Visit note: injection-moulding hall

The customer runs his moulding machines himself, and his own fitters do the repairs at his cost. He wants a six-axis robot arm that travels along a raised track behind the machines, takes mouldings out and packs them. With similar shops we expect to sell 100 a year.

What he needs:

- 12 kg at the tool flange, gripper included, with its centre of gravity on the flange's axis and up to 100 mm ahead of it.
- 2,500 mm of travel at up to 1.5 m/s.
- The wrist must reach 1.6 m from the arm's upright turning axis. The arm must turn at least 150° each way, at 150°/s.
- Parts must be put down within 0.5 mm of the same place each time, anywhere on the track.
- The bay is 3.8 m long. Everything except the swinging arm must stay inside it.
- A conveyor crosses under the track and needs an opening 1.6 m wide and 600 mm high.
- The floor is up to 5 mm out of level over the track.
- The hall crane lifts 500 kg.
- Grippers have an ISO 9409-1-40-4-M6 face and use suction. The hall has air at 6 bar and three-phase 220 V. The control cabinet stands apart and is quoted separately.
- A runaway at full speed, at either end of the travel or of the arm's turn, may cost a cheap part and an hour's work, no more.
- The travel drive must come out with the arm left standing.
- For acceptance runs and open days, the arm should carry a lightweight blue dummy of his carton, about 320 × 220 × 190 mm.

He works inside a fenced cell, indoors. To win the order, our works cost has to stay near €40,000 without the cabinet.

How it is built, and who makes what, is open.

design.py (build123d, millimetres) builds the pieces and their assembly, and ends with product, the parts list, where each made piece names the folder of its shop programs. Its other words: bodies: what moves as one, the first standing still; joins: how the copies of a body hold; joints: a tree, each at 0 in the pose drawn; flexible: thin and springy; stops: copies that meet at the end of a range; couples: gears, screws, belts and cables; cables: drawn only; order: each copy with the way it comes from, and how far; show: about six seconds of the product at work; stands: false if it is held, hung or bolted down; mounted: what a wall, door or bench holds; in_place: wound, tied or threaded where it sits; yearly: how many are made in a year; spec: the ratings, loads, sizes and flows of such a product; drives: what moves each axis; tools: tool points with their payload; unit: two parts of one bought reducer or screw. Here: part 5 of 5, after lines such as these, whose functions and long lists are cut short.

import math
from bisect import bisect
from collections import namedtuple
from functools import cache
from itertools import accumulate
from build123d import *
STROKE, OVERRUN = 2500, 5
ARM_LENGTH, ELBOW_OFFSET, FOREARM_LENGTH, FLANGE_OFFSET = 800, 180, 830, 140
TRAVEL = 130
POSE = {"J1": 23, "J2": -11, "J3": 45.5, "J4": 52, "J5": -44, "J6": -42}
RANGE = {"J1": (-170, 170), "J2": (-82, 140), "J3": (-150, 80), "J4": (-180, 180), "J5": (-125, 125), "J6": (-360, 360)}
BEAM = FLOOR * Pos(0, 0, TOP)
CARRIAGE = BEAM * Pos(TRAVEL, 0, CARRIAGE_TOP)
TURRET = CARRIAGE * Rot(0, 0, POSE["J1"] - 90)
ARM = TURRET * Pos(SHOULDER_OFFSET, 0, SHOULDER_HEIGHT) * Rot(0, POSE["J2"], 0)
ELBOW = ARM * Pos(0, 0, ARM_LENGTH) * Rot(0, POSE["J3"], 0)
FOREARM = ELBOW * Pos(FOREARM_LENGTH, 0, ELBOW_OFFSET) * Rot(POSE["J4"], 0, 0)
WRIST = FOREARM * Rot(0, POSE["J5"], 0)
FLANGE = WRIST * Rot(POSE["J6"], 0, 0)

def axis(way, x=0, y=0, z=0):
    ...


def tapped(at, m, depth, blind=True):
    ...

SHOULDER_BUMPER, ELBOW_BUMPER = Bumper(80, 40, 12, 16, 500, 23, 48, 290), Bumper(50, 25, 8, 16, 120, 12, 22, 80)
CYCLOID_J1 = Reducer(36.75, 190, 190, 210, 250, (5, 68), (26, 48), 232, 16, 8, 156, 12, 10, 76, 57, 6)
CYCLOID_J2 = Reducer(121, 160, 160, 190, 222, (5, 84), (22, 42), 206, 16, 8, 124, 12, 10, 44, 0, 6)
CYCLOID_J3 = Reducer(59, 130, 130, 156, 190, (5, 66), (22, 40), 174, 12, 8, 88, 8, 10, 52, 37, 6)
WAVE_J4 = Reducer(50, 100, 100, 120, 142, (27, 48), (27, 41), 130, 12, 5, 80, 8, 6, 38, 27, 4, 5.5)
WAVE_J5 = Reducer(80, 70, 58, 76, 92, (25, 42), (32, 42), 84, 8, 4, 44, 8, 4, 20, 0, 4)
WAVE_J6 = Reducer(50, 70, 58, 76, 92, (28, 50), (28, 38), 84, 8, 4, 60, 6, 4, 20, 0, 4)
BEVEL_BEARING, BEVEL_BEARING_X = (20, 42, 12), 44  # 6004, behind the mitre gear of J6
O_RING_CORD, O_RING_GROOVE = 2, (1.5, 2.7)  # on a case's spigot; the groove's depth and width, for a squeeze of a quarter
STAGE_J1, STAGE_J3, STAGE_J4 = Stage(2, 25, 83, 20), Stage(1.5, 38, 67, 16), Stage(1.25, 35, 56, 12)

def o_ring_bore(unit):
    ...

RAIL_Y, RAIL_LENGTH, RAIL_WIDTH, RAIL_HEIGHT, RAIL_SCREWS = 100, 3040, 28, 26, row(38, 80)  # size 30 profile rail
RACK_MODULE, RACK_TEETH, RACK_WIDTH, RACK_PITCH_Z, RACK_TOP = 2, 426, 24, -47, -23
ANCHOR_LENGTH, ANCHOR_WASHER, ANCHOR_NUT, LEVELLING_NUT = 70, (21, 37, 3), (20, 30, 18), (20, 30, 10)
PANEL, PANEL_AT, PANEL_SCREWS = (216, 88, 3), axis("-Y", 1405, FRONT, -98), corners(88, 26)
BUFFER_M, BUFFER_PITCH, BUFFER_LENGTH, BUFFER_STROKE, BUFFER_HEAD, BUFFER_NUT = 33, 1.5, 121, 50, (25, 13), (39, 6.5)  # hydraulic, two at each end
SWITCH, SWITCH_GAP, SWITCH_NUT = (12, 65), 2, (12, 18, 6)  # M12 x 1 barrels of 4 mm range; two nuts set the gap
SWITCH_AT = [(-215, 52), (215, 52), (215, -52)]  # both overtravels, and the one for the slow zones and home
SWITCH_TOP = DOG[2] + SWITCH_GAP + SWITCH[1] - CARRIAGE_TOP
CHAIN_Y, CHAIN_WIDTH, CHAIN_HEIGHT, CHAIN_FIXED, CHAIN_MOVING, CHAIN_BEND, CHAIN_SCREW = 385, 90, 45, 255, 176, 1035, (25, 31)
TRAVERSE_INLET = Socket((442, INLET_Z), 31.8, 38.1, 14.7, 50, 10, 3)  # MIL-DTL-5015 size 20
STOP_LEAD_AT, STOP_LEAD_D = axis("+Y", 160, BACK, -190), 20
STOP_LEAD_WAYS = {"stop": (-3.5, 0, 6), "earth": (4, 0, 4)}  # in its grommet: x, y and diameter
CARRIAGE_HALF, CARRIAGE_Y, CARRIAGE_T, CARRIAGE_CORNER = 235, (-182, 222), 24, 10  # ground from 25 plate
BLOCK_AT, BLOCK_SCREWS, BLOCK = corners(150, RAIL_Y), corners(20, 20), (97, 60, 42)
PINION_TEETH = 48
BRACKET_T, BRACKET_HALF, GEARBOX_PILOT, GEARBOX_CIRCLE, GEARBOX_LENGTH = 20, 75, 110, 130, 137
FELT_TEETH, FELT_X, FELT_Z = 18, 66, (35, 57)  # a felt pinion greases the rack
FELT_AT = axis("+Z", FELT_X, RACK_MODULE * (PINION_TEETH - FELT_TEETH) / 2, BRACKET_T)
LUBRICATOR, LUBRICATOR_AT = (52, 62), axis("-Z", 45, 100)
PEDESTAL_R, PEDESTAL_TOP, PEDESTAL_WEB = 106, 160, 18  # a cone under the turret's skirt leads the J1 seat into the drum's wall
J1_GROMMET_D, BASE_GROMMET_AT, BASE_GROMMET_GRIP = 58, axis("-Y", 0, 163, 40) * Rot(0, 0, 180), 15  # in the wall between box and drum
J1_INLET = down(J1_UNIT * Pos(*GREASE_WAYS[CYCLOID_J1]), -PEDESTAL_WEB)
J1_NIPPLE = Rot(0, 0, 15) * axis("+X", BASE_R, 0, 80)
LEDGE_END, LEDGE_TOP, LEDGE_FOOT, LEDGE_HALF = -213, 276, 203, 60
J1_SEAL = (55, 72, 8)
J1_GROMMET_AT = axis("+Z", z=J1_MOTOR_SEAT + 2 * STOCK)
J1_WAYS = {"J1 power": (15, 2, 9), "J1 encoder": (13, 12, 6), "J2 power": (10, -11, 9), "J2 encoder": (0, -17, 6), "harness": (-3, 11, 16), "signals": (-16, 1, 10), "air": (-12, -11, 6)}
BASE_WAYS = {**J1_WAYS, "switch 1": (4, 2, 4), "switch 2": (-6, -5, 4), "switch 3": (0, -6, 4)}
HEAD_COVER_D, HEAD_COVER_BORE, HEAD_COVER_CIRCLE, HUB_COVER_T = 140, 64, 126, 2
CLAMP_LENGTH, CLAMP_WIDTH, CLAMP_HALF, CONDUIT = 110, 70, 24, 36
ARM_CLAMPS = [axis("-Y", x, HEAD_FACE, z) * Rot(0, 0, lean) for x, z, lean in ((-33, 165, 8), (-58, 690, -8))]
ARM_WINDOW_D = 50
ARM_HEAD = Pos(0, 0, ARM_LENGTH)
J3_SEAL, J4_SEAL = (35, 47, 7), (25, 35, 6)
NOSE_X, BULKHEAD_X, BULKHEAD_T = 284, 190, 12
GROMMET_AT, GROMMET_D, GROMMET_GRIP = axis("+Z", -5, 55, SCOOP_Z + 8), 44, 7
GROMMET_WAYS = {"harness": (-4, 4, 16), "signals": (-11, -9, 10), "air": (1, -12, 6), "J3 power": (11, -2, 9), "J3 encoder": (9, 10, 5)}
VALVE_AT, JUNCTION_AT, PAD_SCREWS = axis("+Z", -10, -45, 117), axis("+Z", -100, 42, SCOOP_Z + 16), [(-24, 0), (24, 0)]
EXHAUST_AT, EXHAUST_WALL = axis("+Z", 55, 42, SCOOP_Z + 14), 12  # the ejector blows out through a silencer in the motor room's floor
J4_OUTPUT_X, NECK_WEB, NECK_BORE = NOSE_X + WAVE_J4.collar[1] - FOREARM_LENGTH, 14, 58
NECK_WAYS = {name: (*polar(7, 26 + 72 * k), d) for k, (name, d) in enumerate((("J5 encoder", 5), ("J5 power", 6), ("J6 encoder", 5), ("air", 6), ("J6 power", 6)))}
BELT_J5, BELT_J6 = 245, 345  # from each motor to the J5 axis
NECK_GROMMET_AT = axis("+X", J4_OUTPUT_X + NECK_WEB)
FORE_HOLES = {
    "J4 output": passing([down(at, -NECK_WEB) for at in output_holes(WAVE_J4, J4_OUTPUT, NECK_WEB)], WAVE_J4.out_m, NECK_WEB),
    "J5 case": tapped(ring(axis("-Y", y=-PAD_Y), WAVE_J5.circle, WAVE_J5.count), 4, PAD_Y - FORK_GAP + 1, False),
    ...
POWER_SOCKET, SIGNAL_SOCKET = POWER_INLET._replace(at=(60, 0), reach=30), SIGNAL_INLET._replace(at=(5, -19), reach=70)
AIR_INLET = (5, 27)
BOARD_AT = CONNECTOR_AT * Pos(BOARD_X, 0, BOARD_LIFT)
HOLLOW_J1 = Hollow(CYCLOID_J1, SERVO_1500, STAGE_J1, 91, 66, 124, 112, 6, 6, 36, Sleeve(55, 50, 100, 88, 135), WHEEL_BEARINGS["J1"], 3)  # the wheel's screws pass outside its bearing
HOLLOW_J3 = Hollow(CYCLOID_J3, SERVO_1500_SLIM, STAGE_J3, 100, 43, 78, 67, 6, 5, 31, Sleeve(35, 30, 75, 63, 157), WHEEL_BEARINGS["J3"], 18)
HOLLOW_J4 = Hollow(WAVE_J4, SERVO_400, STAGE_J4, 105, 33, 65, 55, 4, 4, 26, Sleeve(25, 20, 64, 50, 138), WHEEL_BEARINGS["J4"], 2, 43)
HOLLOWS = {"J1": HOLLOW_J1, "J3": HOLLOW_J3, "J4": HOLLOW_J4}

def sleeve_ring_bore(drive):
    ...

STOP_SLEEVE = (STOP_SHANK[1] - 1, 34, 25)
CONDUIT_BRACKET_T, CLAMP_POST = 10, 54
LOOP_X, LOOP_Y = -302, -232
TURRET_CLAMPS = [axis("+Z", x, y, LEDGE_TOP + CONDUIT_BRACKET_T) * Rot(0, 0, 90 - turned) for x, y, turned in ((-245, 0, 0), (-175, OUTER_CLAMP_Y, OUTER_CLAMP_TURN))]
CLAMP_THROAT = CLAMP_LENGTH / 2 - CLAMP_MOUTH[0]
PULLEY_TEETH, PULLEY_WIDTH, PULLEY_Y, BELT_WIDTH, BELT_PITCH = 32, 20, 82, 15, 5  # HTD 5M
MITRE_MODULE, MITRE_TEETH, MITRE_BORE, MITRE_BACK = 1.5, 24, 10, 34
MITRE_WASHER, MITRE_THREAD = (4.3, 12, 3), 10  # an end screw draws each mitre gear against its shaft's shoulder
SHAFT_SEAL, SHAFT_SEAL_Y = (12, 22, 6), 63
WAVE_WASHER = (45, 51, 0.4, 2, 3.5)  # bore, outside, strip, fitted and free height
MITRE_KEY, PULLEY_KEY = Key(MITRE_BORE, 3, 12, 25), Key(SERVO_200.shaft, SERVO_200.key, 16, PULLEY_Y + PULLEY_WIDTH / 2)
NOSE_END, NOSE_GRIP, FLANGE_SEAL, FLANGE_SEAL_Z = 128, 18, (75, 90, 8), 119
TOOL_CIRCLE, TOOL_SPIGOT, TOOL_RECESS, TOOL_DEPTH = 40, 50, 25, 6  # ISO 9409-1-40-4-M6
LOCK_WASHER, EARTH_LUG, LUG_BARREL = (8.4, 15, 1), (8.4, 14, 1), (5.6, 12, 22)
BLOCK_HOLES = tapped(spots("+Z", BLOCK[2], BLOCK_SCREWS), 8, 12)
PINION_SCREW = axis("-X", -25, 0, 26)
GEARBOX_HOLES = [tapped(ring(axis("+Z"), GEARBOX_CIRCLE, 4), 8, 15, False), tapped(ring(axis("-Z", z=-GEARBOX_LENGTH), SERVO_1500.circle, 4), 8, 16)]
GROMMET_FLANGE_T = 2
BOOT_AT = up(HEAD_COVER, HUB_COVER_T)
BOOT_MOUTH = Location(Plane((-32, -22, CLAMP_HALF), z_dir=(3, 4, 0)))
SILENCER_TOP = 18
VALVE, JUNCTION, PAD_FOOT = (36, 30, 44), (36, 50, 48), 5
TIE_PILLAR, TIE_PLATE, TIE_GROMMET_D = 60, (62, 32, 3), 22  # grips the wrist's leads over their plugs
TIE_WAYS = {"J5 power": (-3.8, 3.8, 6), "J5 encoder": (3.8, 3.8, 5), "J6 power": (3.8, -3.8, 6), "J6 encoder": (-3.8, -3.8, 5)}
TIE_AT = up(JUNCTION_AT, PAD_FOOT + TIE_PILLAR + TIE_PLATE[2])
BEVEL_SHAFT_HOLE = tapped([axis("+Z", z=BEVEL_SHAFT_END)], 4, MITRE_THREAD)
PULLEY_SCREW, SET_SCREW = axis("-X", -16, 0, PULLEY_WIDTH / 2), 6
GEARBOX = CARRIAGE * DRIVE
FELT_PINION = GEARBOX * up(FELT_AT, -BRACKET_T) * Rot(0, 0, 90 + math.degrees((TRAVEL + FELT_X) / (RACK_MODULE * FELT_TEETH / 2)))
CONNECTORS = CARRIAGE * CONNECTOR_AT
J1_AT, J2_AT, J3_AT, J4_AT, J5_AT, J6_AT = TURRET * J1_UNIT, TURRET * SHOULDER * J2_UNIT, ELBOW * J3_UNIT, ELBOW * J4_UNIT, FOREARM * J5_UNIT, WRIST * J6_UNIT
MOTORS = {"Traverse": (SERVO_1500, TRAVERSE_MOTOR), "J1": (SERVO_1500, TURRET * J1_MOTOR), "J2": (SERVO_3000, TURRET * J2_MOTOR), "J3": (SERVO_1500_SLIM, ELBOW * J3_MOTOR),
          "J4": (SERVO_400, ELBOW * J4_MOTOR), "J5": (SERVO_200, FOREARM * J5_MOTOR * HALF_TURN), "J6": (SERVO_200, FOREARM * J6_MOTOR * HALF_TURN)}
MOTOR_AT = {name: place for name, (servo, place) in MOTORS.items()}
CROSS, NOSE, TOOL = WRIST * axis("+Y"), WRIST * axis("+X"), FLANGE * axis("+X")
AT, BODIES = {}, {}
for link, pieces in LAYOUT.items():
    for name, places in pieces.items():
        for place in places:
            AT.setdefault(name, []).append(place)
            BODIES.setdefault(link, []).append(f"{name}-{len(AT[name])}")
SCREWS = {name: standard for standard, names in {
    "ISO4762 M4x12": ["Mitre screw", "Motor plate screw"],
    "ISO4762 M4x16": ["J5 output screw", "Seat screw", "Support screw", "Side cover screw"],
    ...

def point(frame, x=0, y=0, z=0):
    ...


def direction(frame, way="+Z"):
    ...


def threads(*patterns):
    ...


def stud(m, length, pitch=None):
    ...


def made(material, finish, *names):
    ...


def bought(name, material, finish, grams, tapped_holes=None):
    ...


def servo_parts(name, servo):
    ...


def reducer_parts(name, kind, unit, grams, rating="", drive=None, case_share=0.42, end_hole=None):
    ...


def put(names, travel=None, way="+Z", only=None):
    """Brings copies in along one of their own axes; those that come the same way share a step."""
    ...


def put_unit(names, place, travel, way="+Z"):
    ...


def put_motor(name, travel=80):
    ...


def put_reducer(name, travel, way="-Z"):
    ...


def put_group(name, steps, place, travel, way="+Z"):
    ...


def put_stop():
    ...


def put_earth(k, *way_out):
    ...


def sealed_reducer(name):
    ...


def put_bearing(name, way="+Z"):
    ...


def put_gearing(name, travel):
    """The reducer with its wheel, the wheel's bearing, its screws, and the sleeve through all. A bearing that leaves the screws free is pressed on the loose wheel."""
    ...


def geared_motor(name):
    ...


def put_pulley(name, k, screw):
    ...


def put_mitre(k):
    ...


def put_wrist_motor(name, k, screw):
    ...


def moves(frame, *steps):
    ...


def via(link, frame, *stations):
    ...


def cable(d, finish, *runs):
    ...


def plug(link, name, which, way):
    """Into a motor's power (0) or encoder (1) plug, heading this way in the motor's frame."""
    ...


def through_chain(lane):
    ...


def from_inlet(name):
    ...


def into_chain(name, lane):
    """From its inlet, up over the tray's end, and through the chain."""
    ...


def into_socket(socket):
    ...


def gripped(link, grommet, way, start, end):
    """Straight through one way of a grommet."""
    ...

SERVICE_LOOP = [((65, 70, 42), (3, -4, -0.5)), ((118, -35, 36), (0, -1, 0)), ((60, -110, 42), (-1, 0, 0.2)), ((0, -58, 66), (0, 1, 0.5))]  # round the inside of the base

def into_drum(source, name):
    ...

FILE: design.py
def through_j1(source, name):
    """From the connector plate through the base's grommet, round a loose loop and up the sleeve, which share the twist, to the turret's grommet."""
    x, y, d = J1_WAYS[name]
    loop = [Location(Plane(at, x_dir=Vector(way).cross(Vector(0, 0, 1)), z_dir=way)) for at, way in SERVICE_LOOP] + [Pos(0, 0, PEDESTAL_TOP - PEDESTAL_WEB)]
    return [*into_drum(source, name), *[station for at in loop for station in via("carriage", CARRIAGE * at, (x, y, 0, "+Z"))],
            *gripped("turret", CARRIAGE * J1_GROMMET_AT, J1_WAYS[name], -20, GROMMET_FLANGE_T)]


def behind(socket, u, v):
    return socket.at[0] + u, socket.at[1] + v, 22


CONDUIT_WAYS = {"harness": (-5, 2), "signals": (8.5, 3), "air": (3, -9)}  # side by side in the conduit and in the J3 sleeve


def into_conduit(name):
    u, v = CONDUIT_WAYS[name]
    return via("turret", TURRET, (-85, u, CONDUIT_Z + 22 + v, "-X")) + via("turret", TURRET * TURRET_CLAMPS[0], (u, -CLAMP_LENGTH / 2 - 5, CLAMP_POST + v, "+Y"))


def through_j3(name, end):
    """Out of the conduit in its boot, through the sleeve, and up through the elbow's grommet."""
    u, v = CONDUIT_WAYS[name]
    return [*via("lower arm", ARM * BOOT_AT * BOOT_MOUTH, (u, v, 0, "+Z")), *via("lower arm", ARM * ARM_HEAD, (-u, -170, v, "+Y")), *via("elbow", ELBOW, (-u, 9, v, "+Y")), *through_elbow(name, -46, end)]


def through_elbow(name, start, end):
    return gripped("elbow", ELBOW * GROMMET_AT, GROMMET_WAYS[name], start, end)


def into_beam(name):
    return gripped("frame", BEAM * STOP_LEAD_AT, STOP_LEAD_WAYS[name], 15, -30)


def switch_lead(k, x, y):
    """From the signal socket, out under the base by a window of the carriage, and over into the switch."""
    side, lane = math.copysign(1, x), 0.9 * y
    return [*into_drum(behind(SIGNAL_SOCKET, 5 * k - 5, -10), f"switch {k + 1}"),
            *via("carriage", CARRIAGE, (side * 30, y + 40, 10, (side, -2, 0)), (side * 120, lane, 2, (4 * side, 0, -1)), (side * 166, lane, -11, (side, 0, 0)),
                 (x - side * 26, lane, SWITCH_TOP + 2, "+Z"), (x, y, SWITCH_TOP, "-Z"))]


def into_lug(link, k):
    return via(link, AT["Earth lug"][k], (0, 50, 14, "-Y"), (0, LUG_BARREL[2], LUG_BARREL[0] / 2, "-Y"))


TIE_LOOP = [((-112, 12, 232), (-1, -4, 0)), ((-112, -36, 212), (1, -2, -3)), ((-62, -42, 188), (5, 1, -0.5))]  # under the elbow's cover


def through_j4(name):
    """From the valve, or from the plug block and the grommet over it round a loop, loose through the sleeve to the grommet in the forearm's neck."""
    y, z, _ = Vector(*NECK_WAYS[name][:2]).rotate(Axis.Z, POSE["J4"]) * 0.9
    start = via("elbow", ELBOW * VALVE_AT, (0, 0, VALVE[2], "+Z"))
    if name in TIE_WAYS:
        loop = [Location(Plane(at, x_dir=Vector(way).cross(Vector(1, 0.4, 0)), z_dir=way)) for at, way in TIE_LOOP]
        start = gripped("elbow", ELBOW * TIE_AT, TIE_WAYS[name], PLUG_TOP - TIE_AT.position.Z, 12) + [station for at in loop for station in via("elbow", ELBOW * at, (*TIE_WAYS[name][:2], 0, "+Z"))]
    return [*start, *via("elbow", ELBOW, (60, y, ELBOW_OFFSET + z, "+X"), (BULKHEAD_X - 10, y, ELBOW_OFFSET + z, "+X")),
            *gripped("forearm", FOREARM * NECK_GROMMET_AT, NECK_WAYS[name], -NECK_WEB - 3, GROMMET_FLANGE_T)]


WHITE, BLACK, ORANGE, BLUE = "white paint", "black paint", "#e8531a paint", "#1c2f8f plastic"
STEEL, SHEET, ALUMINIUM, CAST_ALUMINIUM = "mild steel S235", "steel DC01", "aluminium 6061-T6", "aluminium A356"  # the castings are treated to T6 before they are milled
POWER, SIGNAL, EARTH, AIR, GREASE = "black rubber", "dark grey plastic", "green plastic", "blue plastic", "white plastic"
GEARBOX_NAME = "planetary gearbox 10:1, 115 mm frame"
BUFFER_NAME = f"hydraulic shock absorber M{BUFFER_M} x {BUFFER_PITCH}, {BUFFER_STROKE} stroke, 330 J a cycle"
FELT_NAME = f"felt lubricating pinion module {RACK_MODULE}, {FELT_TEETH} teeth, on its hollow axle M8"
CONDUIT_Z = LEDGE_TOP + CONDUIT_BRACKET_T + CLAMP_POST
CONDUIT_START = via("turret", TURRET * TURRET_CLAMPS[0], (0, -CLAMP_LENGTH / 2 - 5, CLAMP_POST, "+Y"))
CONDUIT_END = via("lower arm", ARM * BOOT_AT * BOOT_MOUTH, (0, 0, 0, "+Z"))
CONDUIT_LOOP = [(LOOP_X, 0, CONDUIT_Z, "-X"), (LOOP_X + LOOP_Y / 2, LOOP_Y / 2, CONDUIT_Z, "-Y"), (LOOP_X, LOOP_Y, CONDUIT_Z, "+X")]
# 915 mm of it are free between the throats of two clamps. They bow out beside the hub, so that the tightest bend in the range of J2 is R126, 3.5 diameters
CONDUIT_BELLY = [(-103, -522, 319, (14, -13, -5)), (31, -566, 285, (20, 3, -3)), (155, -490, 285, (3, 4, 1)), (193, -361, 343, (-1, 17, 11)), (156, -259, 443, (-4, 5, 8))]
PLUG_TOP = JUNCTION_AT.position.Z + JUNCTION[2]
ARM_AXES = [("J1", "carriage", "turret", TURRET, "+Z"), ("J2", "turret", "lower arm", ARM, "+Y"), ("J3", "lower arm", "elbow", ELBOW, "+Y"),
            ("J4", "elbow", "forearm", FOREARM, "+X"), ("J5", "forearm", "wrist", WRIST, "+Y"), ("J6", "wrist", "flange", FLANGE, "+X")]
SPINDLES = [("traverse pinion", "carriage", GEARBOX, "+Z"), ("traverse rotor", "carriage", GEARBOX, "+Z"), ("felt pinion", "carriage", FELT_PINION, "+Z"),
            ("J1 input", "turret", TURRET, "+Z"), ("J1 rotor", "turret", MOTOR_AT["J1"], "-Z"), ("J2 rotor", "turret", MOTOR_AT["J2"], "-Z"),
            ("J3 input", "elbow", J3_AT, "+Z"), ("J3 rotor", "elbow", MOTOR_AT["J3"], "-Z"), ("J4 input", "elbow", J4_AT, "-Z"), ("J4 rotor", "elbow", MOTOR_AT["J4"], "+Z"),
            ("J5 input", "forearm", J5_AT, "-Z"), ("J5 rotor", "forearm", MOTOR_AT["J5"], "-Z"),
            ("J6 input", "wrist", NOSE, "+Z"), ("cross shaft", "wrist", CROSS, "+Z"), ("J6 rotor", "forearm", MOTOR_AT["J6"], "+Z")]
ENDS = [side * (STROKE / 2 + OVERRUN) - TRAVEL for side in (-1, 1)]

product = {
    "name": "Six-axis arm on a raised traverse",
    "yearly": 100,
    "pieces": {
        **made(STEEL, WHITE, "Beam", "Rail pad", "Rack pad", "Rack shoulder", "Leg pad", "Eye boss", "Buffer block", "Leg", "Foot plate", "Head plate", "Foot gusset", "Head gusset", "Tray arm"),
        **made(SHEET, WHITE, "End cap", "Hatch"),
        **made("galvanised steel DX51D", "zinc steel", "Chain tray", "Inlet plate"),
        **made("stainless steel 304", "steel", "Bracket shim"),
        **made(STEEL, "blackened steel", "Dog", "Slow dog", "Striker", "Drive bracket", "Chain bracket"),
        **made(STEEL, "zinc steel", "Carriage"),
        **made(SHEET, BLACK, "Stop panel", "Connector plate", "Clamp plate"),
        **made(STEEL, BLACK, "Master pad", "Rail shoulder"),
        **made(ALUMINIUM, BLACK, "Conduit bracket"),
        **made("structural steel S355", "blackened steel", "Waist stop post"),  # normalised, S355J2+N
        **made("steel C45", "blackened steel", "J2 load ring", "J3 load ring"),
        **made("ductile iron", BLACK, "Base", "Turret"),
        **made(CAST_ALUMINIUM, ORANGE, "Lower arm", "Forearm", "Side cover", "Wrist housing"),
        **made(CAST_ALUMINIUM, BLACK, "Elbow housing", "Elbow cover"),
        **made("aluminium 5052-H32", ORANGE, "Hub cover", "Head cover", "Root cover"),
        **made("case-hardening steel 16MnCr5", "steel", "J1 pinion", "J1 wheel", "J3 pinion", "J3 wheel", "J4 pinion", "J4 wheel"),
        **made("acetal (POM)", "black plastic", "Clamp half", "Clamp post"),
        **made("rubber NBR", "black rubber", "Side gasket"),
        **made("foam", "black rubber", "Rim gasket", "Arch gasket"),  # closed-cell EPDM, self-adhesive
        **made(ALUMINIUM, "aluminium", "J4 spacer", "Tie plate", "Motor plate", "Support cap", "Nose ring", "Box post"),
        **made(ALUMINIUM, "black anodised aluminium", "Tool adapter", "Tool plate"),
        **made("steel C45", "steel", "J1 sleeve", "J3 sleeve", "J4 sleeve", "Bearing seat", "Cross shaft", "Tool flange"),
        **made("acrylic", BLUE, "Box back", "Box front", "Box side", "Box end"),
        **made("FR4", "green", "Backup board"),
        **{name: {"bought": standard, "finish": "blackened steel"} for name, standard in SCREWS.items()},  # all go in with threadlocker, which also seals those that pass into grease
        **{f"{name} O-ring": {"bought": f"ORING {o_ring_bore(unit):g}x{O_RING_CORD}"}
           for name, unit in (("J1", CYCLOID_J1), ("J2", CYCLOID_J2), ("J3", CYCLOID_J3), ("J4", WAVE_J4), ("J6", WAVE_J6))},
        "Switch nut": {"bought": "ISO4035 M12x1"},
        "Inlet nut": {"bought": "ISO4035 M12x1"},
        "Levelling nut": {"bought": "ISO4035 M20"},
        "Anchor nut": {"bought": "ISO4032 M20"},
        "Anchor washer": {"bought": "ISO7089 M20"},
        "Mitre washer": bought("hardened thick washer {} x {} x {}".format(*MITRE_WASHER), "steel", "blackened steel", 2),
        **{name: bought(f"parallel key DIN 6885 A {key.size} x {key.size} x {key.length}", "steel", "steel", grams) for name, key, grams in (("Mitre key", MITRE_KEY, 1), ("Pulley key", PULLEY_KEY, 3))},
        "Air fitting nut": {"bought": "ISO4035 M10"},
        "Earth washer": {"bought": "ISO7089 M8"},
        "Earth nut": {"bought": "ISO4032 M8"},
        "Earth lock washer": bought("serrated lock washer DIN 6798 A 8.4", "steel", "zinc steel", 1),
        "Earth lug": bought("crimped ring lug DIN 46234 8-6", "copper", "tin", 3),
        **{name: bought("washer DIN 440 M6", "steel", "zinc steel", 5) for name in ("Box washer", "Waist stop washer")},
        "Base dowel": {"bought": "ISO2338 8x30"},
        "Bracket dowel": {"bought": "ISO2338 8x30"},
        **{name: bought("hardened diamond locating pin 6 x 12, press-in shank", "steel", "steel", 2) for name in ("Tool dowel", "Joint dowel")},
        "Wrist dowel": bought("hardened diamond locating pin 4 x 8, press-in shank", "steel", "steel", 0.6),
        **{f"{name} sleeve O-ring": {"bought": f"ORING {sleeve_ring_bore(drive)}x{O_RING_CORD}"} for name, drive in HOLLOWS.items()},
        **{f"{name} bearing {part}": bought("open ball bearing {}, {} x {} x {}".format(number, *size), "steel", "steel", share * grams) for part, share in (("inner", 0.4), ("outer", 0.6))
           for name, number, size, grams in (("J1", 6815, HOLLOW_J1.bearing, 150), ("J3", 6810, HOLLOW_J3.bearing, 52), ("J4", 6808, HOLLOW_J4.bearing, 33), ("J6", 6004, BEVEL_BEARING, 69))},
        "Wave washer": {**bought("bearing preload wave washer {} x {} x {}, fitted {} high, free {}".format(*WAVE_WASHER), "spring steel", "blackened steel", 2), "flexible": True},
        "Tie pillar": bought(f"hexagon pillar M4 x {TIE_PILLAR}, male and female", "steel", "zinc steel", 20, stud(4, 12) + threads(tapped([axis("+Z", z=TIE_PILLAR)], 4, 10))),
        "Standoff": {"bought": "STANDOFF M3x10"},

        "Shaft bearing inner": {"bought": "BEARING 6901"},
        "Shaft bearing outer": {"bought": "BEARING 6901"},
        "Support bearing inner": bought("sealed ball bearing 6808, 40 x 52 x 7", "steel", "steel", 13),
        "Support bearing outer": bought("sealed ball bearing 6808, 40 x 52 x 7", "steel", "steel", 20),
        **{f"{name} pinion washer": bought(f"washer DIN 440 M{m}", "steel", "zinc steel", grams) for name, m, grams in (("J1", 8, 13), ("J3", 6, 5), ("J4", 5, 4))},
        "Anchor": bought("bonded floor anchor, stud M20", "steel", "zinc steel", 150, stud(20, ANCHOR_LENGTH)),
        "Eye bolt": bought("lifting eye bolt DIN 580 M20", "steel", "zinc steel", 450, stud(20, 30)),
        "Rail": bought(f"profile guide rail size 30 x {RAIL_LENGTH}", "steel", "blackened steel", 13580),
        "Guide block": bought("preloaded ball guide block size 30 with wipers", "steel", "blackened steel", 880, threads(BLOCK_HOLES)),
        "Rack": bought(f"hardened gear rack module 2, 24 x 24, {RACK_TEETH} teeth", "steel", "blackened steel", 10850),
        "Felt pinion": bought(FELT_NAME, "felt", "dark grey plastic", 8),
        "Felt axle": bought(FELT_NAME, "steel", "steel", 60, stud(8, BRACKET_T)),
        "Lubricator": bought("self-feeding grease cartridge 60 ml, for 12 months, with M8 stud and hose nipple", "plastic", "black plastic", 120, stud(8, 12)),
        "Rack pinion": bought(f"hardened spur gear module 2, {PINION_TEETH} teeth, bore 25 with keyway", "steel", "steel", 1500, threads(tapped([PINION_SCREW], 8, 12.5))),
        "Gearbox case": bought(GEARBOX_NAME, "steel", BLACK, 5200, threads(*GEARBOX_HOLES)),
        "Gearbox output": bought(GEARBOX_NAME, "steel", "steel", 2200),
        "Gearbox input": bought(GEARBOX_NAME, "steel", "steel", 500),
        "Buffer": bought(BUFFER_NAME, "steel", "blackened steel", 540, stud(BUFFER_M, BUFFER_LENGTH, BUFFER_PITCH)),
        "Buffer plunger": bought(BUFFER_NAME, "steel", "blackened steel", 100),
        "Buffer nut": bought(f"slotted locking ring M{BUFFER_M} x {BUFFER_PITCH}", "steel", "blackened steel", 16,
                             [{"male": False, "d": BUFFER_M, "pitch": BUFFER_PITCH, "from": [0, 0, 0], "to": [0, 0, BUFFER_NUT[1]]}]),
        "Limit switch": bought("inductive proximity switch M12 x 1, 24 V, 4 mm range", "brass", "nickel", 35, stud(SWITCH[0], SWITCH[1] - 5, 1)),
        "Chain end": bought(f"end bracket of a cable chain {CHAIN_WIDTH} x {CHAIN_HEIGHT}", "nylon", "black plastic", 50),
        "Power inlet": bought("keyed mains power inlet MIL-DTL-5015 40-9 with backshell and cable clamp, 500 V, 47 poles: 1 of 46 A, 22 of 23 A, 24 of 13 A", "aluminium", "blackened steel", 380),
        "Signal inlet": bought("keyed signal inlet MIL-DTL-26482 20-41 with backshell and cable clamp, 41 poles, 7.5 A", "aluminium", "blackened steel", 75),
        "Traverse inlet": bought("keyed mains power inlet MIL-DTL-5015 20-15 with backshell and cable clamp, 500 V, 7 poles of 23 A", "aluminium", "blackened steel", 90),
        **{f"{name} inlet": bought(f"keyed panel inlet M12 with cable gland, {poles}, 4 A", "brass", "nickel", 25, stud(12, 20, 1))
           for name, poles in (("Encoder", "8 poles and screen"), ("Safety", "4 poles"))},
        "Stop button": bought("emergency stop mushroom head 40 mm", "plastic", "red plastic", 45, stud(22, 12, 1.5)),
        "Stop contacts": bought("contact block with two break contacts 24 V 3 A", "plastic", "black plastic", 60,
                                [{"male": False, "d": 22, "pitch": 1.5, "from": [0, 0, -PANEL[2]], "to": [0, 0, -12]}]),
        **{f"{name} grommet": bought(f"split rubber grommet {hole} mm that grips {len(ways)} cables", "rubber", "black rubber", hole * hole / 80)
           for name, hole, ways in (("Stop lead", STOP_LEAD_D, STOP_LEAD_WAYS), ("Base", J1_GROMMET_D, BASE_WAYS), ("Turret", J1_GROMMET_D, J1_WAYS), ("Elbow", GROMMET_D, GROMMET_WAYS),
                                    ("Tie", TIE_GROMMET_D, TIE_WAYS), ("Neck", NECK_BORE, NECK_WAYS))},
        "Conduit boot": bought(f"angled rubber boot for a {CONDUIT} mm conduit and a {HEAD_COVER_BORE} mm hole", "rubber", "black rubber", 60),
        "Core plug": bought(f"rubber blanking plug {ARM_WINDOW_D} mm", "rubber", "black rubber", 10),
        "Waist stop sleeve": bought("polyurethane bush {} x {} x {}".format(*STOP_SLEEVE), "rubber", "black rubber", 20),
        **{name: bought(f"cellular polyurethane bumper {size.d} x {size.height} on a steel plate with M{size.m} stud, {size.joules} J in {size.stroke} mm at {size.kilonewtons} kN",
                        "rubber", "black rubber", size.grams, stud(size.m, size.stud)) for name, size in (("Shoulder bumper", SHOULDER_BUMPER), ("Elbow bumper", ELBOW_BUMPER))},
        "Grease fitting": bought("straight hose fitting M10 for a 6 mm grease hose", "brass", "nickel", 14, stud(10, 10)),
        "Grease nipple": bought("bulkhead grease nipple M10 with cap, for a 6 mm hose", "brass", "nickel", 14, stud(10, 10)),
        "Silencer": bought("bulkhead exhaust silencer M12 with push-in end for an 8 mm hose, 900 l/min", "brass", "nickel", 25, stud(12, EXHAUST_WALL)),
        "Power socket": bought("keyed power socket MIL-DTL-5015 40-9 with angled plug, 500 V, 47 poles: 1 of 46 A, 22 of 23 A, 24 of 13 A", "aluminium", "blackened steel", 620),
        "Signal socket": bought("keyed signal socket MIL-DTL-26482 20-41 with angled plug, 41 poles, 7.5 A", "aluminium", "blackened steel", 130),
        "Air fitting": bought("bulkhead push-in air fitting M10, for a hose at each end", "brass", "nickel", 14, stud(10, 10)),
        "Valve block": bought("solenoid valve 24 V 1 W with vacuum ejector and vacuum switch", "aluminium", "aluminium", 150),
        "Plug block": bought("block of keyed motor and encoder plugs, 250 V 30 A", "plastic", "grey plastic", 130),
        **{name: bought("lip seal DIN 3760 {} x {} x {} NBR".format(*size), "rubber", "black rubber", size[1] / 4)
           for name, size in (("J1 seal", J1_SEAL), ("J3 seal", J3_SEAL), ("J4 seal", J4_SEAL), ("Shaft seal", SHAFT_SEAL), ("Flange seal", FLANGE_SEAL))},
        **{name: bought(f"toothed belt HTD {2 * span + PULLEY_TEETH * BELT_PITCH}-5M-{BELT_WIDTH}", "rubber", "black rubber", span / 6) for name, span in (("J5 belt", BELT_J5), ("J6 belt", BELT_J6))},
        **{name: bought(f"toothed pulley HTD 5M {kind} flanges, {PULLEY_TEETH} teeth, bore 14 with keyway", "aluminium", "aluminium", grams, threads(tapped([PULLEY_SCREW], 4, 9)))
           for name, kind, grams in (("Pulley", "with", 95), ("Plain pulley", "without", 88))},
        "Mitre gear": bought(f"hardened mitre gear module {MITRE_MODULE}, {MITRE_TEETH} teeth, bore {MITRE_BORE} with keyway", "steel", "steel", 75),
        **{part: piece for name, (servo, place) in MOTORS.items() for part, piece in servo_parts(name, servo).items()},
        # Tilt with the rated load at full reach: on J1 1050 N m at rest, 1900 on a ramp, 2700 in an emergency stop and 3800 on the buffers; on J4 140, 320, 490 and 520.
        **reducer_parts("J1", "hollow cycloidal", CYCLOID_J1, 19500, "980 N m, tilt 2450 N m and 4900 for a moment", HOLLOW_J1, 0.28),
        **reducer_parts("J2", "two-stage cycloidal", CYCLOID_J2, 13900, "1225 N m"),
        **reducer_parts("J3", "hollow cycloidal", CYCLOID_J3, 12500, drive=HOLLOW_J3),
        **reducer_parts("J4", "hollow strain wave", WAVE_J4, 3200, "size 32, 76 N m, tilt 580 N m", HOLLOW_J4),
        **reducer_parts("J5", "strain wave", WAVE_J5, 1200),
        **reducer_parts("J6", "strain wave", WAVE_J6, 1300, end_hole=BEVEL_SHAFT_HOLE),
    },
    "bodies": BODIES,
    # Motor flanges, reducer outputs, the root cover and the bearing seat go together with liquid gasket, which is not drawn
    "joins": [
        *[[f"{name}-{k}", "Beam-1", "weld"] for name in ("Master pad", "Rail pad", "Rack pad", "Leg pad", "Eye boss", "Buffer block") for k in range(1, len(AT[name]) + 1)],
        ["Rail shoulder-1", "Master pad-1", "weld"], ["Rack shoulder-1", "Rack pad-1", "weld"],
        *[[f"{end} plate-{k}", f"Leg-{k}", "weld"] for end in ("Foot", "Head") for k in (1, 2)],
        *[[f"{end} gusset-{k}", f"{other}-{(k + 1) // 2}", "weld"] for end in ("Foot", "Head") for other in ("Leg", f"{end} plate") for k in range(1, 5)],
        *[[f"{name} dowel-{k}", f"{host}-1", "press"] for name, host in (("Base", "Carriage"), ("Bracket", "Drive bracket")) for k in (1, 2)],
        *[[f"Standoff-{k}", "Connector plate-1", "press"] for k in range(1, 5)],  # self-clinching
        ["Waist stop sleeve-1", "Waist stop post-1", "press"],
        *[[f"Joint dowel-{k}", f"{link}-1", "press"] for k, link in enumerate(("Base", "Turret", "Turret", "Lower arm", "Lower arm", "Elbow housing"), 1)],
        *[[f"Wrist dowel-{k}", f"{link}-1", "press"] for k, link in enumerate(("Elbow housing", "Forearm", "Forearm", "Wrist housing", "Wrist housing", "Tool flange"), 1)],
        *[[f"{name} bearing inner-1", f"{name} wheel-1", "press"] for name in HOLLOWS], ["J6 bearing inner-1", "J6 reducer input-1", "press"],
        *[[f"{name} gasket-1", "Elbow housing-1", "glue"] for name in ("Rim", "Arch")],
        *[[f"Core plug-{k}", "Lower arm-1", "press"] for k in range(1, 4)],
        *[[f"Shaft bearing {ring_name}-{k}", seat, "press"] for ring_name, seat in (("inner", "Cross shaft-1"), ("outer", "Bearing seat-1")) for k in (1, 2)],
        ["Support bearing inner-1", "Bearing seat-1", "press"], ["Shaft seal-1", "Bearing seat-1", "press"], ["Tool dowel-1", "Tool adapter-1", "press"],
        ["J1 seal-1", "Turret-1", "press"], ["J3 seal-1", "Elbow housing-1", "press"], ["J4 seal-1", "Elbow housing-1", "press"], ["Flange seal-1", "Nose ring-1", "press"],
        ["Stop lead grommet-1", "Beam-1", "press"], ["Turret grommet-1", "Turret-1", "press"], ["Elbow grommet-1", "Elbow housing-1", "press"],
        ["Base grommet-1", "Base-1", "press"], ["Tie grommet-1", "Tie plate-1", "press"], ["Neck grommet-1", "Forearm-1", "press"], ["Conduit boot-1", "Head cover-1", "press"],
        *[[f"Box {wall}-{k}", f"Box {face}-1", "glue"] for wall in ("side", "end") for face in ("back", "front") for k in (1, 2)],
        *[[f"Box side-{a}", f"Box end-{b}", "glue"] for a in (1, 2) for b in (1, 2)],
    ],
    # The arm works inside a fence. Its ranges are the controller's, which also keeps it off the beam; the crash post of J1 and the bumpers of J2 and J3 stand past them.
    "joints": [
        {"name": "traverse", "type": "slide", "on": "frame", "moves": "carriage", "at": point(CARRIAGE, z=-CARRIAGE_T - BLOCK[2] / 2), "axis": direction(BEAM, "+X"), "range": ENDS},
        *[{"name": name, "type": "hinge", "on": parent, "moves": link, "at": point(frame), "axis": direction(frame, way), "range": [end - POSE[name] for end in RANGE[name]]}
          for name, parent, link, frame, way in ARM_AXES],
        *[{"name": link, "type": "hinge", "on": parent, "moves": link, "at": point(frame), "axis": direction(frame, way)} for link, parent, frame, way in SPINDLES],
    ],
    # With the rotor, 360 kg move. Over a slow dog the safety board allows 0.4 m/s; a carriage that comes at 1.5 m/s is braked within 180 of the dog's 200 mm.
    # If that fails, the overtravel switch cuts the drive and two buffers take the whole 405 J, at 9.5 kN and 26.5 m/s2, with the blocks still 16 mm from the rails' ends.
    "stops": [{"joint": "traverse", "at": end, "between": ["Striker-1", f"Buffer plunger-{k}"]} for k, end in zip((1, 3), ENDS)],
    "couples": [
        {"follows": "traverse pinion", "drive": "traverse", "ratio": math.degrees(2 / RACK_MODULE / PINION_TEETH), "between": ["Rack pinion-1", "Rack-1"]},
        {"follows": "felt pinion", "drive": "traverse", "ratio": math.degrees(2 / RACK_MODULE / FELT_TEETH), "between": ["Felt pinion-1", "Rack-1"]},
        {"follows": "traverse rotor", "drive": "traverse pinion", "ratio": 10, "between": ["Gearbox input-1", "Gearbox output-1"], "unit": True},
        *[{"follows": follower, "drive": name, "ratio": ratio, "between": [f"{name} reducer input-1", f"{name} reducer output-1"], "unit": True}
          for name, follower, ratio in (("J1", "J1 input", CYCLOID_J1.ratio), ("J2", "J2 rotor", CYCLOID_J2.ratio), ("J3", "J3 input", CYCLOID_J3.ratio),
                                        ("J4", "J4 input", -WAVE_J4.ratio), ("J5", "J5 input", -WAVE_J5.ratio), ("J6", "J6 input", -WAVE_J6.ratio))],
        *[{"follows": f"{name} rotor", "drive": f"{name} input", "ratio": -stage.wheel / stage.pinion, "between": [f"{name} pinion-1", f"{name} wheel-1"]}
          for name, stage in (("J1", STAGE_J1), ("J3", STAGE_J3), ("J4", STAGE_J4))],
        {"follows": "J5 rotor", "drive": "J5 input", "between": ["Pulley-1", "Plain pulley-1"], "belt": "J5 belt-1"},
        {"follows": "cross shaft", "drive": "J6 input", "ratio": -1, "between": ["Mitre gear-1", "Mitre gear-2"]},
        {"follows": "J6 rotor", "drive": "cross shaft", "between": ["Pulley-2", "Plain pulley-2"], "belt": "J6 belt-1"},
    ],
    # Rated: the motor's rated torque through the gearing (rack 90%, cycloidal 80%, strain wave 70%), or at J2 the reducer's own rating, which is less.
    # Peak: the amplifiers' limit, within what the reducer bears while it speeds up.
    "drives": [
        {"joint": joint, "by": [f"{name} stator-1", f"{name} rotor-1"], "rated": rated, "peak": peak, "speed": speed, "brake": True, **({"with": "J5"} if name == "J6" else {})}
        for joint, name, rated, peak, speed in (("traverse", "Traverse", 900, 2700, 1500), ("J1", "J1", 465, 1225, 150), ("J2", "J2", 1225, 2500, 145), ("J3", "J3", 390, 1030, 170),
                                                ("J4", "J4", 71, 200, 330), ("J5", "J5", 34, 74, 330), ("J6", "J6", 22, 56, 500))],
    "tools": [{"on": "Tool flange-1", "at": point(TOOL, z=FLANGE_OFFSET), "payload_kg": 12}],
    # Rails, all from the control cabinet, which has the main breaker and a fuse for each rail, and whose leads plug into the inlet plate:
    #   motor power   seven servo amplifiers on three-phase 220 V, 5 kVA; each trips on overload, and has its own cores and earth core
    #                 (rated, and peak for a second: traverse, J1 and J3 9 and 28 A, J2 17 and 33 A, J4 2.6 and 8 A, J5 and J6 1.6 and 5 A)
    #   24 V 8 A      the cabinet's supply; one switched output for each brake (0.9 A on the large motors, 0.3 A on the small), the valve and the three switches
    #   5 V 1 A       each amplifier's encoder port; 3.6 V from the backup board keeps the turn counts of all seven axes while it is off
    #   earth         a wire to the inlet plate's stud, from there to one in the beam, and through the power trunk to one in the base; each motor's earth core earths the link that it is bolted to
    # The inlets and the base's sockets have the same poles, and the trunks join them pole for pole.
    # Power socket, 47 poles: each phase of J1 to J3 on two 23 A contacts and two cores of 1.5 mm2 (18), their earth cores (3, and 1 spare), the base's earth on the 46 A contact;
    #   on 13 A contacts and 0.75 mm2 the phases and earth cores of J4 to J6 (12) and six brakes (12). The leads of J1 to J3 have 2.5 mm2.
    # Signal socket, 41 poles: six encoders (24) and their screens (6), three switches, valve and vacuum switch (5), 24 V and 0 V (2), the traverse encoder's backup (2), spare (2).
    # Traverse: amplifier 1 and brake output 1 by its own inlet and power lead, encoder port 1 by its own inlet and encoder lead, which takes up its 3.6 V in the cabinet.
    # J1, J2: amplifiers and brake outputs 2 and 3 by the power trunk and a lead each from the power socket; encoder ports 2 and 3 by the signal trunk and a lead each.
    # J3 to J6: amplifiers and brake outputs 4 to 7 by the power trunk and the power harness, encoder ports 4 to 7 by the signal trunk and the signal harness; two leads each from the plug block.
    # Overtravel and slow-zone switches: inputs 1 to 3 by the signal trunk. Valve: output 8, and vacuum switch: input 4, by the signal harness.
    # The leads are torsion cable for 360 degrees a metre, and are gripped at both ends of what twists. Each is laid untwisted in the middle of its joint's range, J3 at -35:
    #   J1 170 degrees each way on 0.64 m (265 a metre), J3 115 on 0.35 m (330), J4 180 on 0.56 m or more (320).
    # Emergency stop: two break contacts, by the safety inlet, in the safety relay's two channels, which drops the amplifiers' contactor and the brakes' 24 V.
    "cables": [
        *[cable(CHAIN_HEIGHT, "black plastic", through_chain(side * CHAIN_WIDTH / 4)) for side in (-1, 1)],
        cable(POWER_SOCKET.cable, POWER, into_chain("Power", -13), into_socket(POWER_SOCKET)),
        cable(SIGNAL_SOCKET.cable, SIGNAL, into_chain("Signal", 8), via("carriage", CARRIAGE, (100, 416, 35, "-X")), into_socket(SIGNAL_SOCKET)),
        cable(TRAVERSE_INLET.cable, POWER, into_chain("Traverse", 22), via("carriage", CARRIAGE, (160, 415, 28, "-X"), (70, 457, 0, (-2, 0, -1))), plug("carriage", "Traverse", 0, "-X")),
        cable(6, SIGNAL, into_chain("Encoder", 33), via("carriage", CARRIAGE, (170, 422, 28, (-4, 1, 0)), (60, 510, 0, (-2, 1, -1))), plug("carriage", "Traverse", 1, "-X")),
        cable(8, AIR, into_chain("Air", -31), via("carriage", CARRIAGE, (165, 354, 30, "-X"), (120, 375, 90, (-1, 1, 1)), (45, 400, 100, "-X")), via("carriage", CONNECTORS, (*AIR_INLET, -14, "+Z"))),
        cable(6, SIGNAL, from_inlet("Safety"), via("frame", BEAM, (105, 205, -205, (4, -1, 1))), into_beam("stop"), via("frame", BEAM, (250, 30, -200, "+X"), (1300, 30, -200, "+X")), via("frame", BEAM * PANEL_AT, (0, 0, PANEL[2] - 50, "+Z"))),
        cable(4, EARTH, via("frame", AT["Earth lug"][1], (0, LUG_BARREL[2], LUG_BARREL[0] / 2, "+Y")), via("frame", BEAM, (20, 178, -200, "+X"), (125, 195, -182, "+X")), into_beam("earth"),
              via("frame", BEAM, (75, 0, -190, "-X"), (-1250, 0, -200, "-X")), into_lug("frame", 0)),
        cable(4, EARTH, via("carriage", CONNECTORS, (*behind(POWER_SOCKET, 8, 18), "+Z"), (62, 8, 125, "+Z")), into_lug("carriage", 2)),
        cable(4, GREASE, via("carriage", GEARBOX * LUBRICATOR_AT, (0, 0, LUBRICATOR[1] + 10, "+Z")), via("carriage", GEARBOX, (72, 72, -92, (1, -2, 0)), (78, 38, -55, (0, -1, 3))),
              via("carriage", GEARBOX * FELT_AT, (0, 0, -BRACKET_T, "+Z"))),
        cable(6, GREASE, via("carriage", CARRIAGE * J1_NIPPLE, (0, 0, -10, "-Z"), (0, 0, -75, "-Z")), via("carriage", CARRIAGE * J1_INLET, (0, 0, 14, "-Z"))),
        *[cable(4, SIGNAL, switch_lead(k, *at)) for k, at in enumerate(SWITCH_AT)],
        cable(4, SIGNAL, via("carriage", CARRIAGE * BOARD_AT, (28, 0, 8, "+Z"), (45, -8, 34, "+X")), via("carriage", CONNECTORS, (*behind(SIGNAL_SOCKET, -11, 0), "-Z"))),
        cable(9, POWER, through_j1(behind(POWER_SOCKET, -14, 0), "J1 power"), via("turret", TURRET, (-45, 26, 350, "-X"), (-80, 66, 360, "+Y")), plug("turret", "J1", 0, "-Z")),
        cable(6, SIGNAL, through_j1(behind(SIGNAL_SOCKET, -5, 8), "J1 encoder"), via("turret", TURRET, (-50, 20, 400, (-1, 0, 1)), (-105, 75, 470, "+Y")), plug("turret", "J1", 1, "-X")),
        cable(9, POWER, through_j1(behind(POWER_SOCKET, -8, 14), "J2 power"), via("turret", TURRET, (45, 32, 345, "+X"), (100, 36, 345, "+X"), (150, 90, 360, "+Y")), plug("turret", "J2", 0, "-Z")),
        cable(6, SIGNAL, through_j1(behind(SIGNAL_SOCKET, 3, 10), "J2 encoder"), via("turret", TURRET, (45, 30, 332, "+X"), (105, 34, 330, "+X"), (150, 100, 330, "+Y"), (150, 225, 340, "+Y")), plug("turret", "J2", 1, "-X")),
        cable(16, POWER, through_j1(behind(POWER_SOCKET, 4, -8), "harness"), into_conduit("harness")),
        cable(10, SIGNAL, through_j1(behind(SIGNAL_SOCKET, 5, 0), "signals"), into_conduit("signals")),
        cable(6, AIR, through_j1((*AIR_INLET, 10), "air"), into_conduit("air")),
        cable(CONDUIT, POWER, CONDUIT_START, via("turret", TURRET, *CONDUIT_LOOP), via("turret", TURRET * TURRET_CLAMPS[1], (0, CLAMP_THROAT, CLAMP_POST, "-Y"), (0, -CLAMP_THROAT, CLAMP_POST, "-Y")),
              via("turret", TURRET, *CONDUIT_BELLY[:3]), via("lower arm", TURRET, *CONDUIT_BELLY[3:]),
              *[via("lower arm", ARM * at, (0, -CLAMP_LENGTH / 2, CLAMP_HALF, "+Y"), (0, CLAMP_LENGTH / 2, CLAMP_HALF, "+Y")) for at in ARM_CLAMPS], CONDUIT_END),
        cable(16, POWER, through_j3("harness", 2), via("elbow", ELBOW, (-57, 57, PLUG_TOP - 8, "-X"), (-82, 57, PLUG_TOP - 9, "-X"))),
        cable(10, SIGNAL, through_j3("signals", 2), via("elbow", ELBOW, (-55, 32, PLUG_TOP - 10, "-X"), (-82, 30, PLUG_TOP - 10, "-X"))),
        cable(6, AIR, through_j3("air", 24), via("elbow", ELBOW, (-10, 5, 148, "-Y"), (-10, -30, 148, "-Y"))),
        cable(8, AIR, via("elbow", ELBOW * VALVE_AT, (VALVE[0] / 2, 0, 33, "+X")), via("elbow", ELBOW, (50, -5, 152, (1, 5, 0))), via("elbow", ELBOW * EXHAUST_AT, (0, 0, SILENCER_TOP, "-Z"))),  # the ejector's exhaust
        cable(4, SIGNAL, via("elbow", ELBOW, (-100, 17, PLUG_TOP - 12, "-Y"), (-60, -45, 150, "+X"), (-28, -45, 150, "+X"))),
        cable(9, POWER, via("elbow", ELBOW, (-82, 24, PLUG_TOP - 28, "+X"), (-15, 24, 134, (3, 1, 0))), through_elbow("J3 power", 9, -14), plug("elbow", "J3", 0, "-Y")),
        cable(5, SIGNAL, via("elbow", ELBOW, (-82, 62, PLUG_TOP - 34, "+X"), (-25, 74, 128, "+X")), through_elbow("J3 encoder", 7, -14), via("elbow", ELBOW, (30, 140, 55, "+Y")),
              plug("elbow", "J3", 1, "-Y")),
        cable(6, POWER, via("elbow", ELBOW, (-88, 63, PLUG_TOP, "+Z"), (0, 48, 232, "+X"), (85, 44, 237, "+X")), plug("elbow", "J4", 0, "+Z")),
        cable(5, SIGNAL, via("elbow", ELBOW, (-97, 63, PLUG_TOP, "+Z"), (0, 38, 240, "+X")), plug("elbow", "J4", 1, "+Z")),
        cable(6, POWER, through_j4("J5 power"), via("forearm", FOREARM, (-400, -20, 42, "+X"), (-310, -29, 42, "+X")), plug("forearm", "J5", 0, "+Y")),
        cable(5, SIGNAL, through_j4("J5 encoder"), via("forearm", FOREARM, (-400, 20, 42, "+X"), (-305, 24, 42, "+X")), plug("forearm", "J5", 1, "+Y")),
        cable(6, POWER, through_j4("J6 power"), plug("forearm", "J6", 0, "-X")),
        cable(5, SIGNAL, through_j4("J6 encoder"), plug("forearm", "J6", 1, "-X")),
        cable(6, AIR, through_j4("air"), via("forearm", FOREARM, (-400, 0, -38, "+X"), (-200, 0, -35, "+X")), via("forearm", FOREARM * FORE_HOLES["air"].at[0], (0, 0, -10, "+Z"))),
    ],
    "order": [
        *put("Anchor", 50), *put("Levelling nut", 70), *put("Anchor washer", 70, only=range(1, 9)),
        *put("Foot plate", 70), *put("Leg", 50), *put("Foot gusset", 50, "+X"), *put("Head plate", 50), *put("Head gusset", 50, "+X"), *put("Anchor washer", 50, only=range(9, 17)), *put("Anchor nut", 50),
        *put_group("beam", put("Beam", 50) + put("Master pad, Rail pad", 30) + put("Rail shoulder", 30) + put("Rack pad", 30) + put("Rack shoulder", 30) + put("Leg pad", 30, "-Z") + put("Eye boss, Buffer block", 30), BEAM, 100), *put("Leg bolt"),
        *put("Rail", 50), *put("Rail screw", 45), *put("Rack", 50, "+Y"), *put("Rack screw"),  # rails and rack are clamped to their shoulders while the screws are tightened
        *put("Dog, Slow dog", 30), *put("Dog screw"),
        *put("Guide block", 2000, "-X"),
        *put_group("carriage", put("Carriage", 50) + put("Base dowel", 30) + put("Striker", 30, "-Z") + put("Striker screw", 45) + put("Limit switch", 80) + put("Switch nut", 40), CARRIAGE, 100),
        *put("Block screw", 40), *put("Buffer, Buffer plunger", 80), *put("Buffer nut", 130, only=range(1, 5)), *put("Buffer nut", 70, only=range(5, 9)), *put("Eye bolt", 40),
        *put_group("traverse drive", put_unit(["Gearbox case-1", "Gearbox output-1", "Gearbox input-1"], GEARBOX, 50) + put("Drive bracket", 70) + put("Gearbox screw", 60)
                   + put("Rack pinion", 60) + put("Rack pinion screw", 100) + put_motor("Traverse") + put("Traverse motor screw", 200)
                   + put("Bracket dowel", 30) + put_unit(["Felt axle-1", "Felt pinion-1"], GEARBOX, 70) + put("Lubricator", 20), GEARBOX, 100, "-Y"),
        *put("Bracket screw", 45), *put("Bracket shim", 40, "+Y"),  # the backlash is gauged, and the screws are tightened on the shims that give it
        *put("Tray arm", 30, "-Z"), *put("Tray arm screw"),
        *put("Chain tray", 200, "+Y"), *put("Tray screw", 45),
        *put_group("inlets", put("Inlet plate", 20) + put("Power inlet, Signal inlet, Traverse inlet, Encoder inlet, Safety inlet", 40) + put("Power socket screw", 100, only=range(1, 5))
                   + put("Socket screw", 100, only=range(1, 9)) + put("Inlet nut", 30) + put("Air fitting", 20, only=[1]) + put("Air fitting nut", 20, only=[1]) + put_earth(2, 0, 0, 20), BEAM, 100, "-Z"),
        *put("Inlet plate screw"),
        *put("Chain end", 50, only=[1]), *put("Chain foot screw", 50), *put("Chain bracket", 30), *put("Chain bracket screw"), *put("Chain end", 50, only=[2]), *put("Chain head screw", 50),
        *put_group("stop", put("Stop panel", 30) + put("Stop button", 30) + put("Stop contacts", 30, "-Z"), BEAM * PANEL_AT, 70), *put("Panel screw"), *put("Stop lead grommet", 20),
        *put_earth(1, -280, 0, 0), *put("Hatch", 20), *put("Hatch screw"), *put("End cap", 20), *put("End cap screw"),
        *put_group("waist", [
            *put("Turret", 50), *put("Joint dowel", 20, only=[2, 3]), *put("J1 seal", 220), *put_gearing("J1", 200),
            *put_group("base", put("Base", 50) + put("Joint dowel", 20, only=[1]) + put_stop() + put("Grease fitting, Grease nipple", 20)
                       + [{"put": ["Base grommet-1"], "path": moves(CARRIAGE, (0, -60, 0), (0, 0, -120))}], CARRIAGE, 100, "-Z"), *put("J1 output screw", 190)], CARRIAGE, 100),
        *put("Base screw"), *put_earth(3, 0, -120, 0), *put("Turret grommet", 30),
        *put_group("connector plate", put("Connector plate", 20) + put("Standoff", 20, "-Z") + put("Backup board", 20) + put("Board screw") + put("Power socket", 40) + put("Power socket screw", 100, only=range(5, 9))
                   + put("Signal socket", 40) + put("Socket screw", 100, only=range(9, 13)) + put("Air fitting", 20, only=[2]) + put("Air fitting nut", 20, only=[2]), CONNECTORS, 60, "-Z"), *put("Connector plate screw"),
        *put_group("J1 drive", geared_motor("J1"), MOTOR_AT["J1"], 100, "-Z"), *put("J1 motor screw", 200),
        *put_group("J2 gearing", sealed_reducer("J2"), J2_AT, 200, "-Z"), *put("J2 case screw", 60), *put_motor("J2"), *put("J2 motor screw", 220), *put("J2 input screw", 120),
        *put("Shoulder bumper", 25), *put("Grease plug", only=[1, 2]), *put("Drain plug"),
        *put_group("lower arm", put("Lower arm", 50) + put("Joint dowel", 20, only=[4, 5]) + put("Core plug", 20), ARM, 60, "-Y"), *put("J2 load ring", 60), *put("J2 output screw", 90),

        *put("Grease plug", only=[3]), *put("Hub cover", 20), *put("Hub cover screw"),
        *put_group("elbow", [
            *put("Elbow housing", 50), *put("Elbow bumper", 25), *put("Joint dowel", 20, only=[6]), *put("Wrist dowel", 20, only=[1]),
            *put("J3 seal", 20, "-Z"), *put_gearing("J3", 160), *put_group("J3 drive", geared_motor("J3"), MOTOR_AT["J3"], 180, "-Z"), *put("J3 motor screw", 180),
            *put("Flush plug", only=range(1, 6)),
            {"put": ["J4 seal-1"], "path": moves(ELBOW, (-130, 0, 0), (0, 0, 200))}, *put_gearing("J4", 160),
            {"group": "J4 drive", "steps": geared_motor("J4")}, {"put": ["@J4 drive"], "path": moves(ELBOW, (-150, 0, 0), (0, 0, 150))}, *put("J4 motor screw", 150),
            *put("Elbow grommet", 60), *put("Silencer", 40), *put("Valve block, Plug block", 60), *put("Block foot screw", 50),
            *put("Tie pillar", 60), *put("Tie plate", 20), *put("Tie screw"), *put("Tie grommet", 20)], ELBOW, 80, "+Y"),
        *put("J3 load ring", 50), *put("J3 output screw", 80), *put("Head cover", 20), *put("Head cover screw"), *put("Conduit boot", 20),  # J3 is turned to -35 before its leads are drawn in and gripped
        *put_group("forearm", put("Forearm", 50) + put("Wrist dowel", 40, only=[2, 3]), FOREARM, 80, "+X"),
        *put("J4 output screw", 580), *put("Neck grommet", 580), *put("Root cover", 200), *put("Root cover screw", 200),
        *put("Air fitting", 20, only=[3]),
        *put_group("wrist", put("Wrist housing", 50) + put("Wrist dowel", 30, only=[4, 5]) + put("Flush plug", only=[6, 7]), WRIST, 140, "+X"),
        *put_reducer("J5", 80, "+Z"), *put("J5 case screw", 35), *put("J5 output screw", 150),
        *put_group("cross shaft", put("Bearing seat", 30) + put("Shaft seal", 20, "-Z")
                   + put_group("shaft and bearing", put("Cross shaft", 30) + put_unit(["Shaft bearing inner-2", "Shaft bearing outer-2"], CROSS, 80, "-Z"), CROSS, 80)
                   + put_unit(["Shaft bearing inner-1", "Shaft bearing outer-1"], CROSS, 40, "-Z") + put("Mitre key, Pulley key", 10) + put_mitre(1), CROSS, 100),
        *put("Seat screw", 60), *put_bearing("Support"), *put("Wave washer", 50), *put("Support cap", 50), *put("Support screw", 35),
        *put_group("J6 gearing", sealed_reducer("J6") + put_bearing("J6", "-Z") + put_mitre(2), NOSE, 90), *put("J6 case screw", 50),
        *put_group("nose", put("Nose ring", 30) + put("Flange seal", 20, "-Z"), NOSE, 60), *put("Nose screw", 60),
        *put_group("flange", put("Tool flange", 40) + put("Wrist dowel", 20, only=[6]), TOOL, 40), *put("J6 output screw", 35),
        *put_pulley("Plain pulley", 1, 2), *put_pulley("Plain pulley", 2, 4), *put_wrist_motor("J5", 1, 1), *put_wrist_motor("J6", 2, 3),
        {"put": ["J5 belt-1", "J6 belt-1"], "in_place": "wound"},  # each is hooked over its flanged pulley and slid sideways onto the plain one
        *put("Motor plate screw", 35),  # tightened while a spring balance pulls the motor back
        *put("Side gasket", 30), *put("Side cover", 40), *put("Side cover screw", 40),
        *put("Conduit bracket", 30), *put("Conduit bracket screw"), *put("Clamp post", 30), *put("Clamp half", 30, "-Z", [1, 2]), *put("Clamp plate", 30, only=[1, 2]), *put("Post screw"),
        *put("Clamp half", 30, only=[3, 4]), *put("Clamp half", 30, "-Z", [5, 6]), *put("Clamp plate", 30, only=[3, 4]), *put("Clamp screw"),
        *put("Rim gasket", 30), *put("Arch gasket", 30, "-Z"),
        {"put": ["Elbow cover-1"], "path": moves(ELBOW, (0, 0, 8), (-100, 0, 200))}, *put("Elbow cover screw", 150),
        *put_group("adapter", put("Tool adapter", 30) + put("Tool dowel", 20), TOOL, 30), *put("Adapter screw", 35),
        *put("Tool plate", 30), *put("Box post", 30), *put("Box back", 30), *put("Box washer", 10), *put("Box screw"), *put("Box end", 30), *put("Box side", 30), *put("Box front", 30),
    ],
    "show": [
        {"move": {"traverse": -900, "J1": -23, "J2": 21, "J3": -30, "J4": -52, "J5": 60, "J6": 42}, "seconds": 1.4},
        {"move": {"J2": 56, "J3": -35, "J5": 80}, "seconds": 0.8},
        {"move": {"J2": 16, "J3": -45, "J5": 50}, "seconds": 0.8},
        {"move": {"traverse": 850, "J1": 20, "J4": 10, "J6": 160}, "seconds": 1.6},
        {"move": {"J2": 50, "J3": -30, "J4": -52, "J5": 75}, "seconds": 0.7},
        {"move": {"traverse": 0, "J1": 0, "J2": 0, "J3": 0, "J4": 0, "J5": 0, "J6": 0}, "seconds": 1.2},
    ],
    "stands": False,
    "mounted": ["Foot plate-1", "Foot plate-2", *[f"Anchor-{k}" for k in range(1, len(AT["Anchor"]) + 1)]],
    "spec": {"grams": 615000, "volts": 220, "watts": 5000, "mates": [["Tool flange-1", f"PCD {TOOL_CIRCLE}"]],  # the mass is an estimate: 610 kg, and the display box with its holder
             "flows": [{"of": "air", "bar": 0.2, "in": point(ELBOW * EXHAUST_AT, z=SILENCER_TOP - 2), "out": point(ELBOW * EXHAUST_AT, z=-2 * EXHAUST_WALL), "bore": 6}]},  # the ejector's exhaust
}
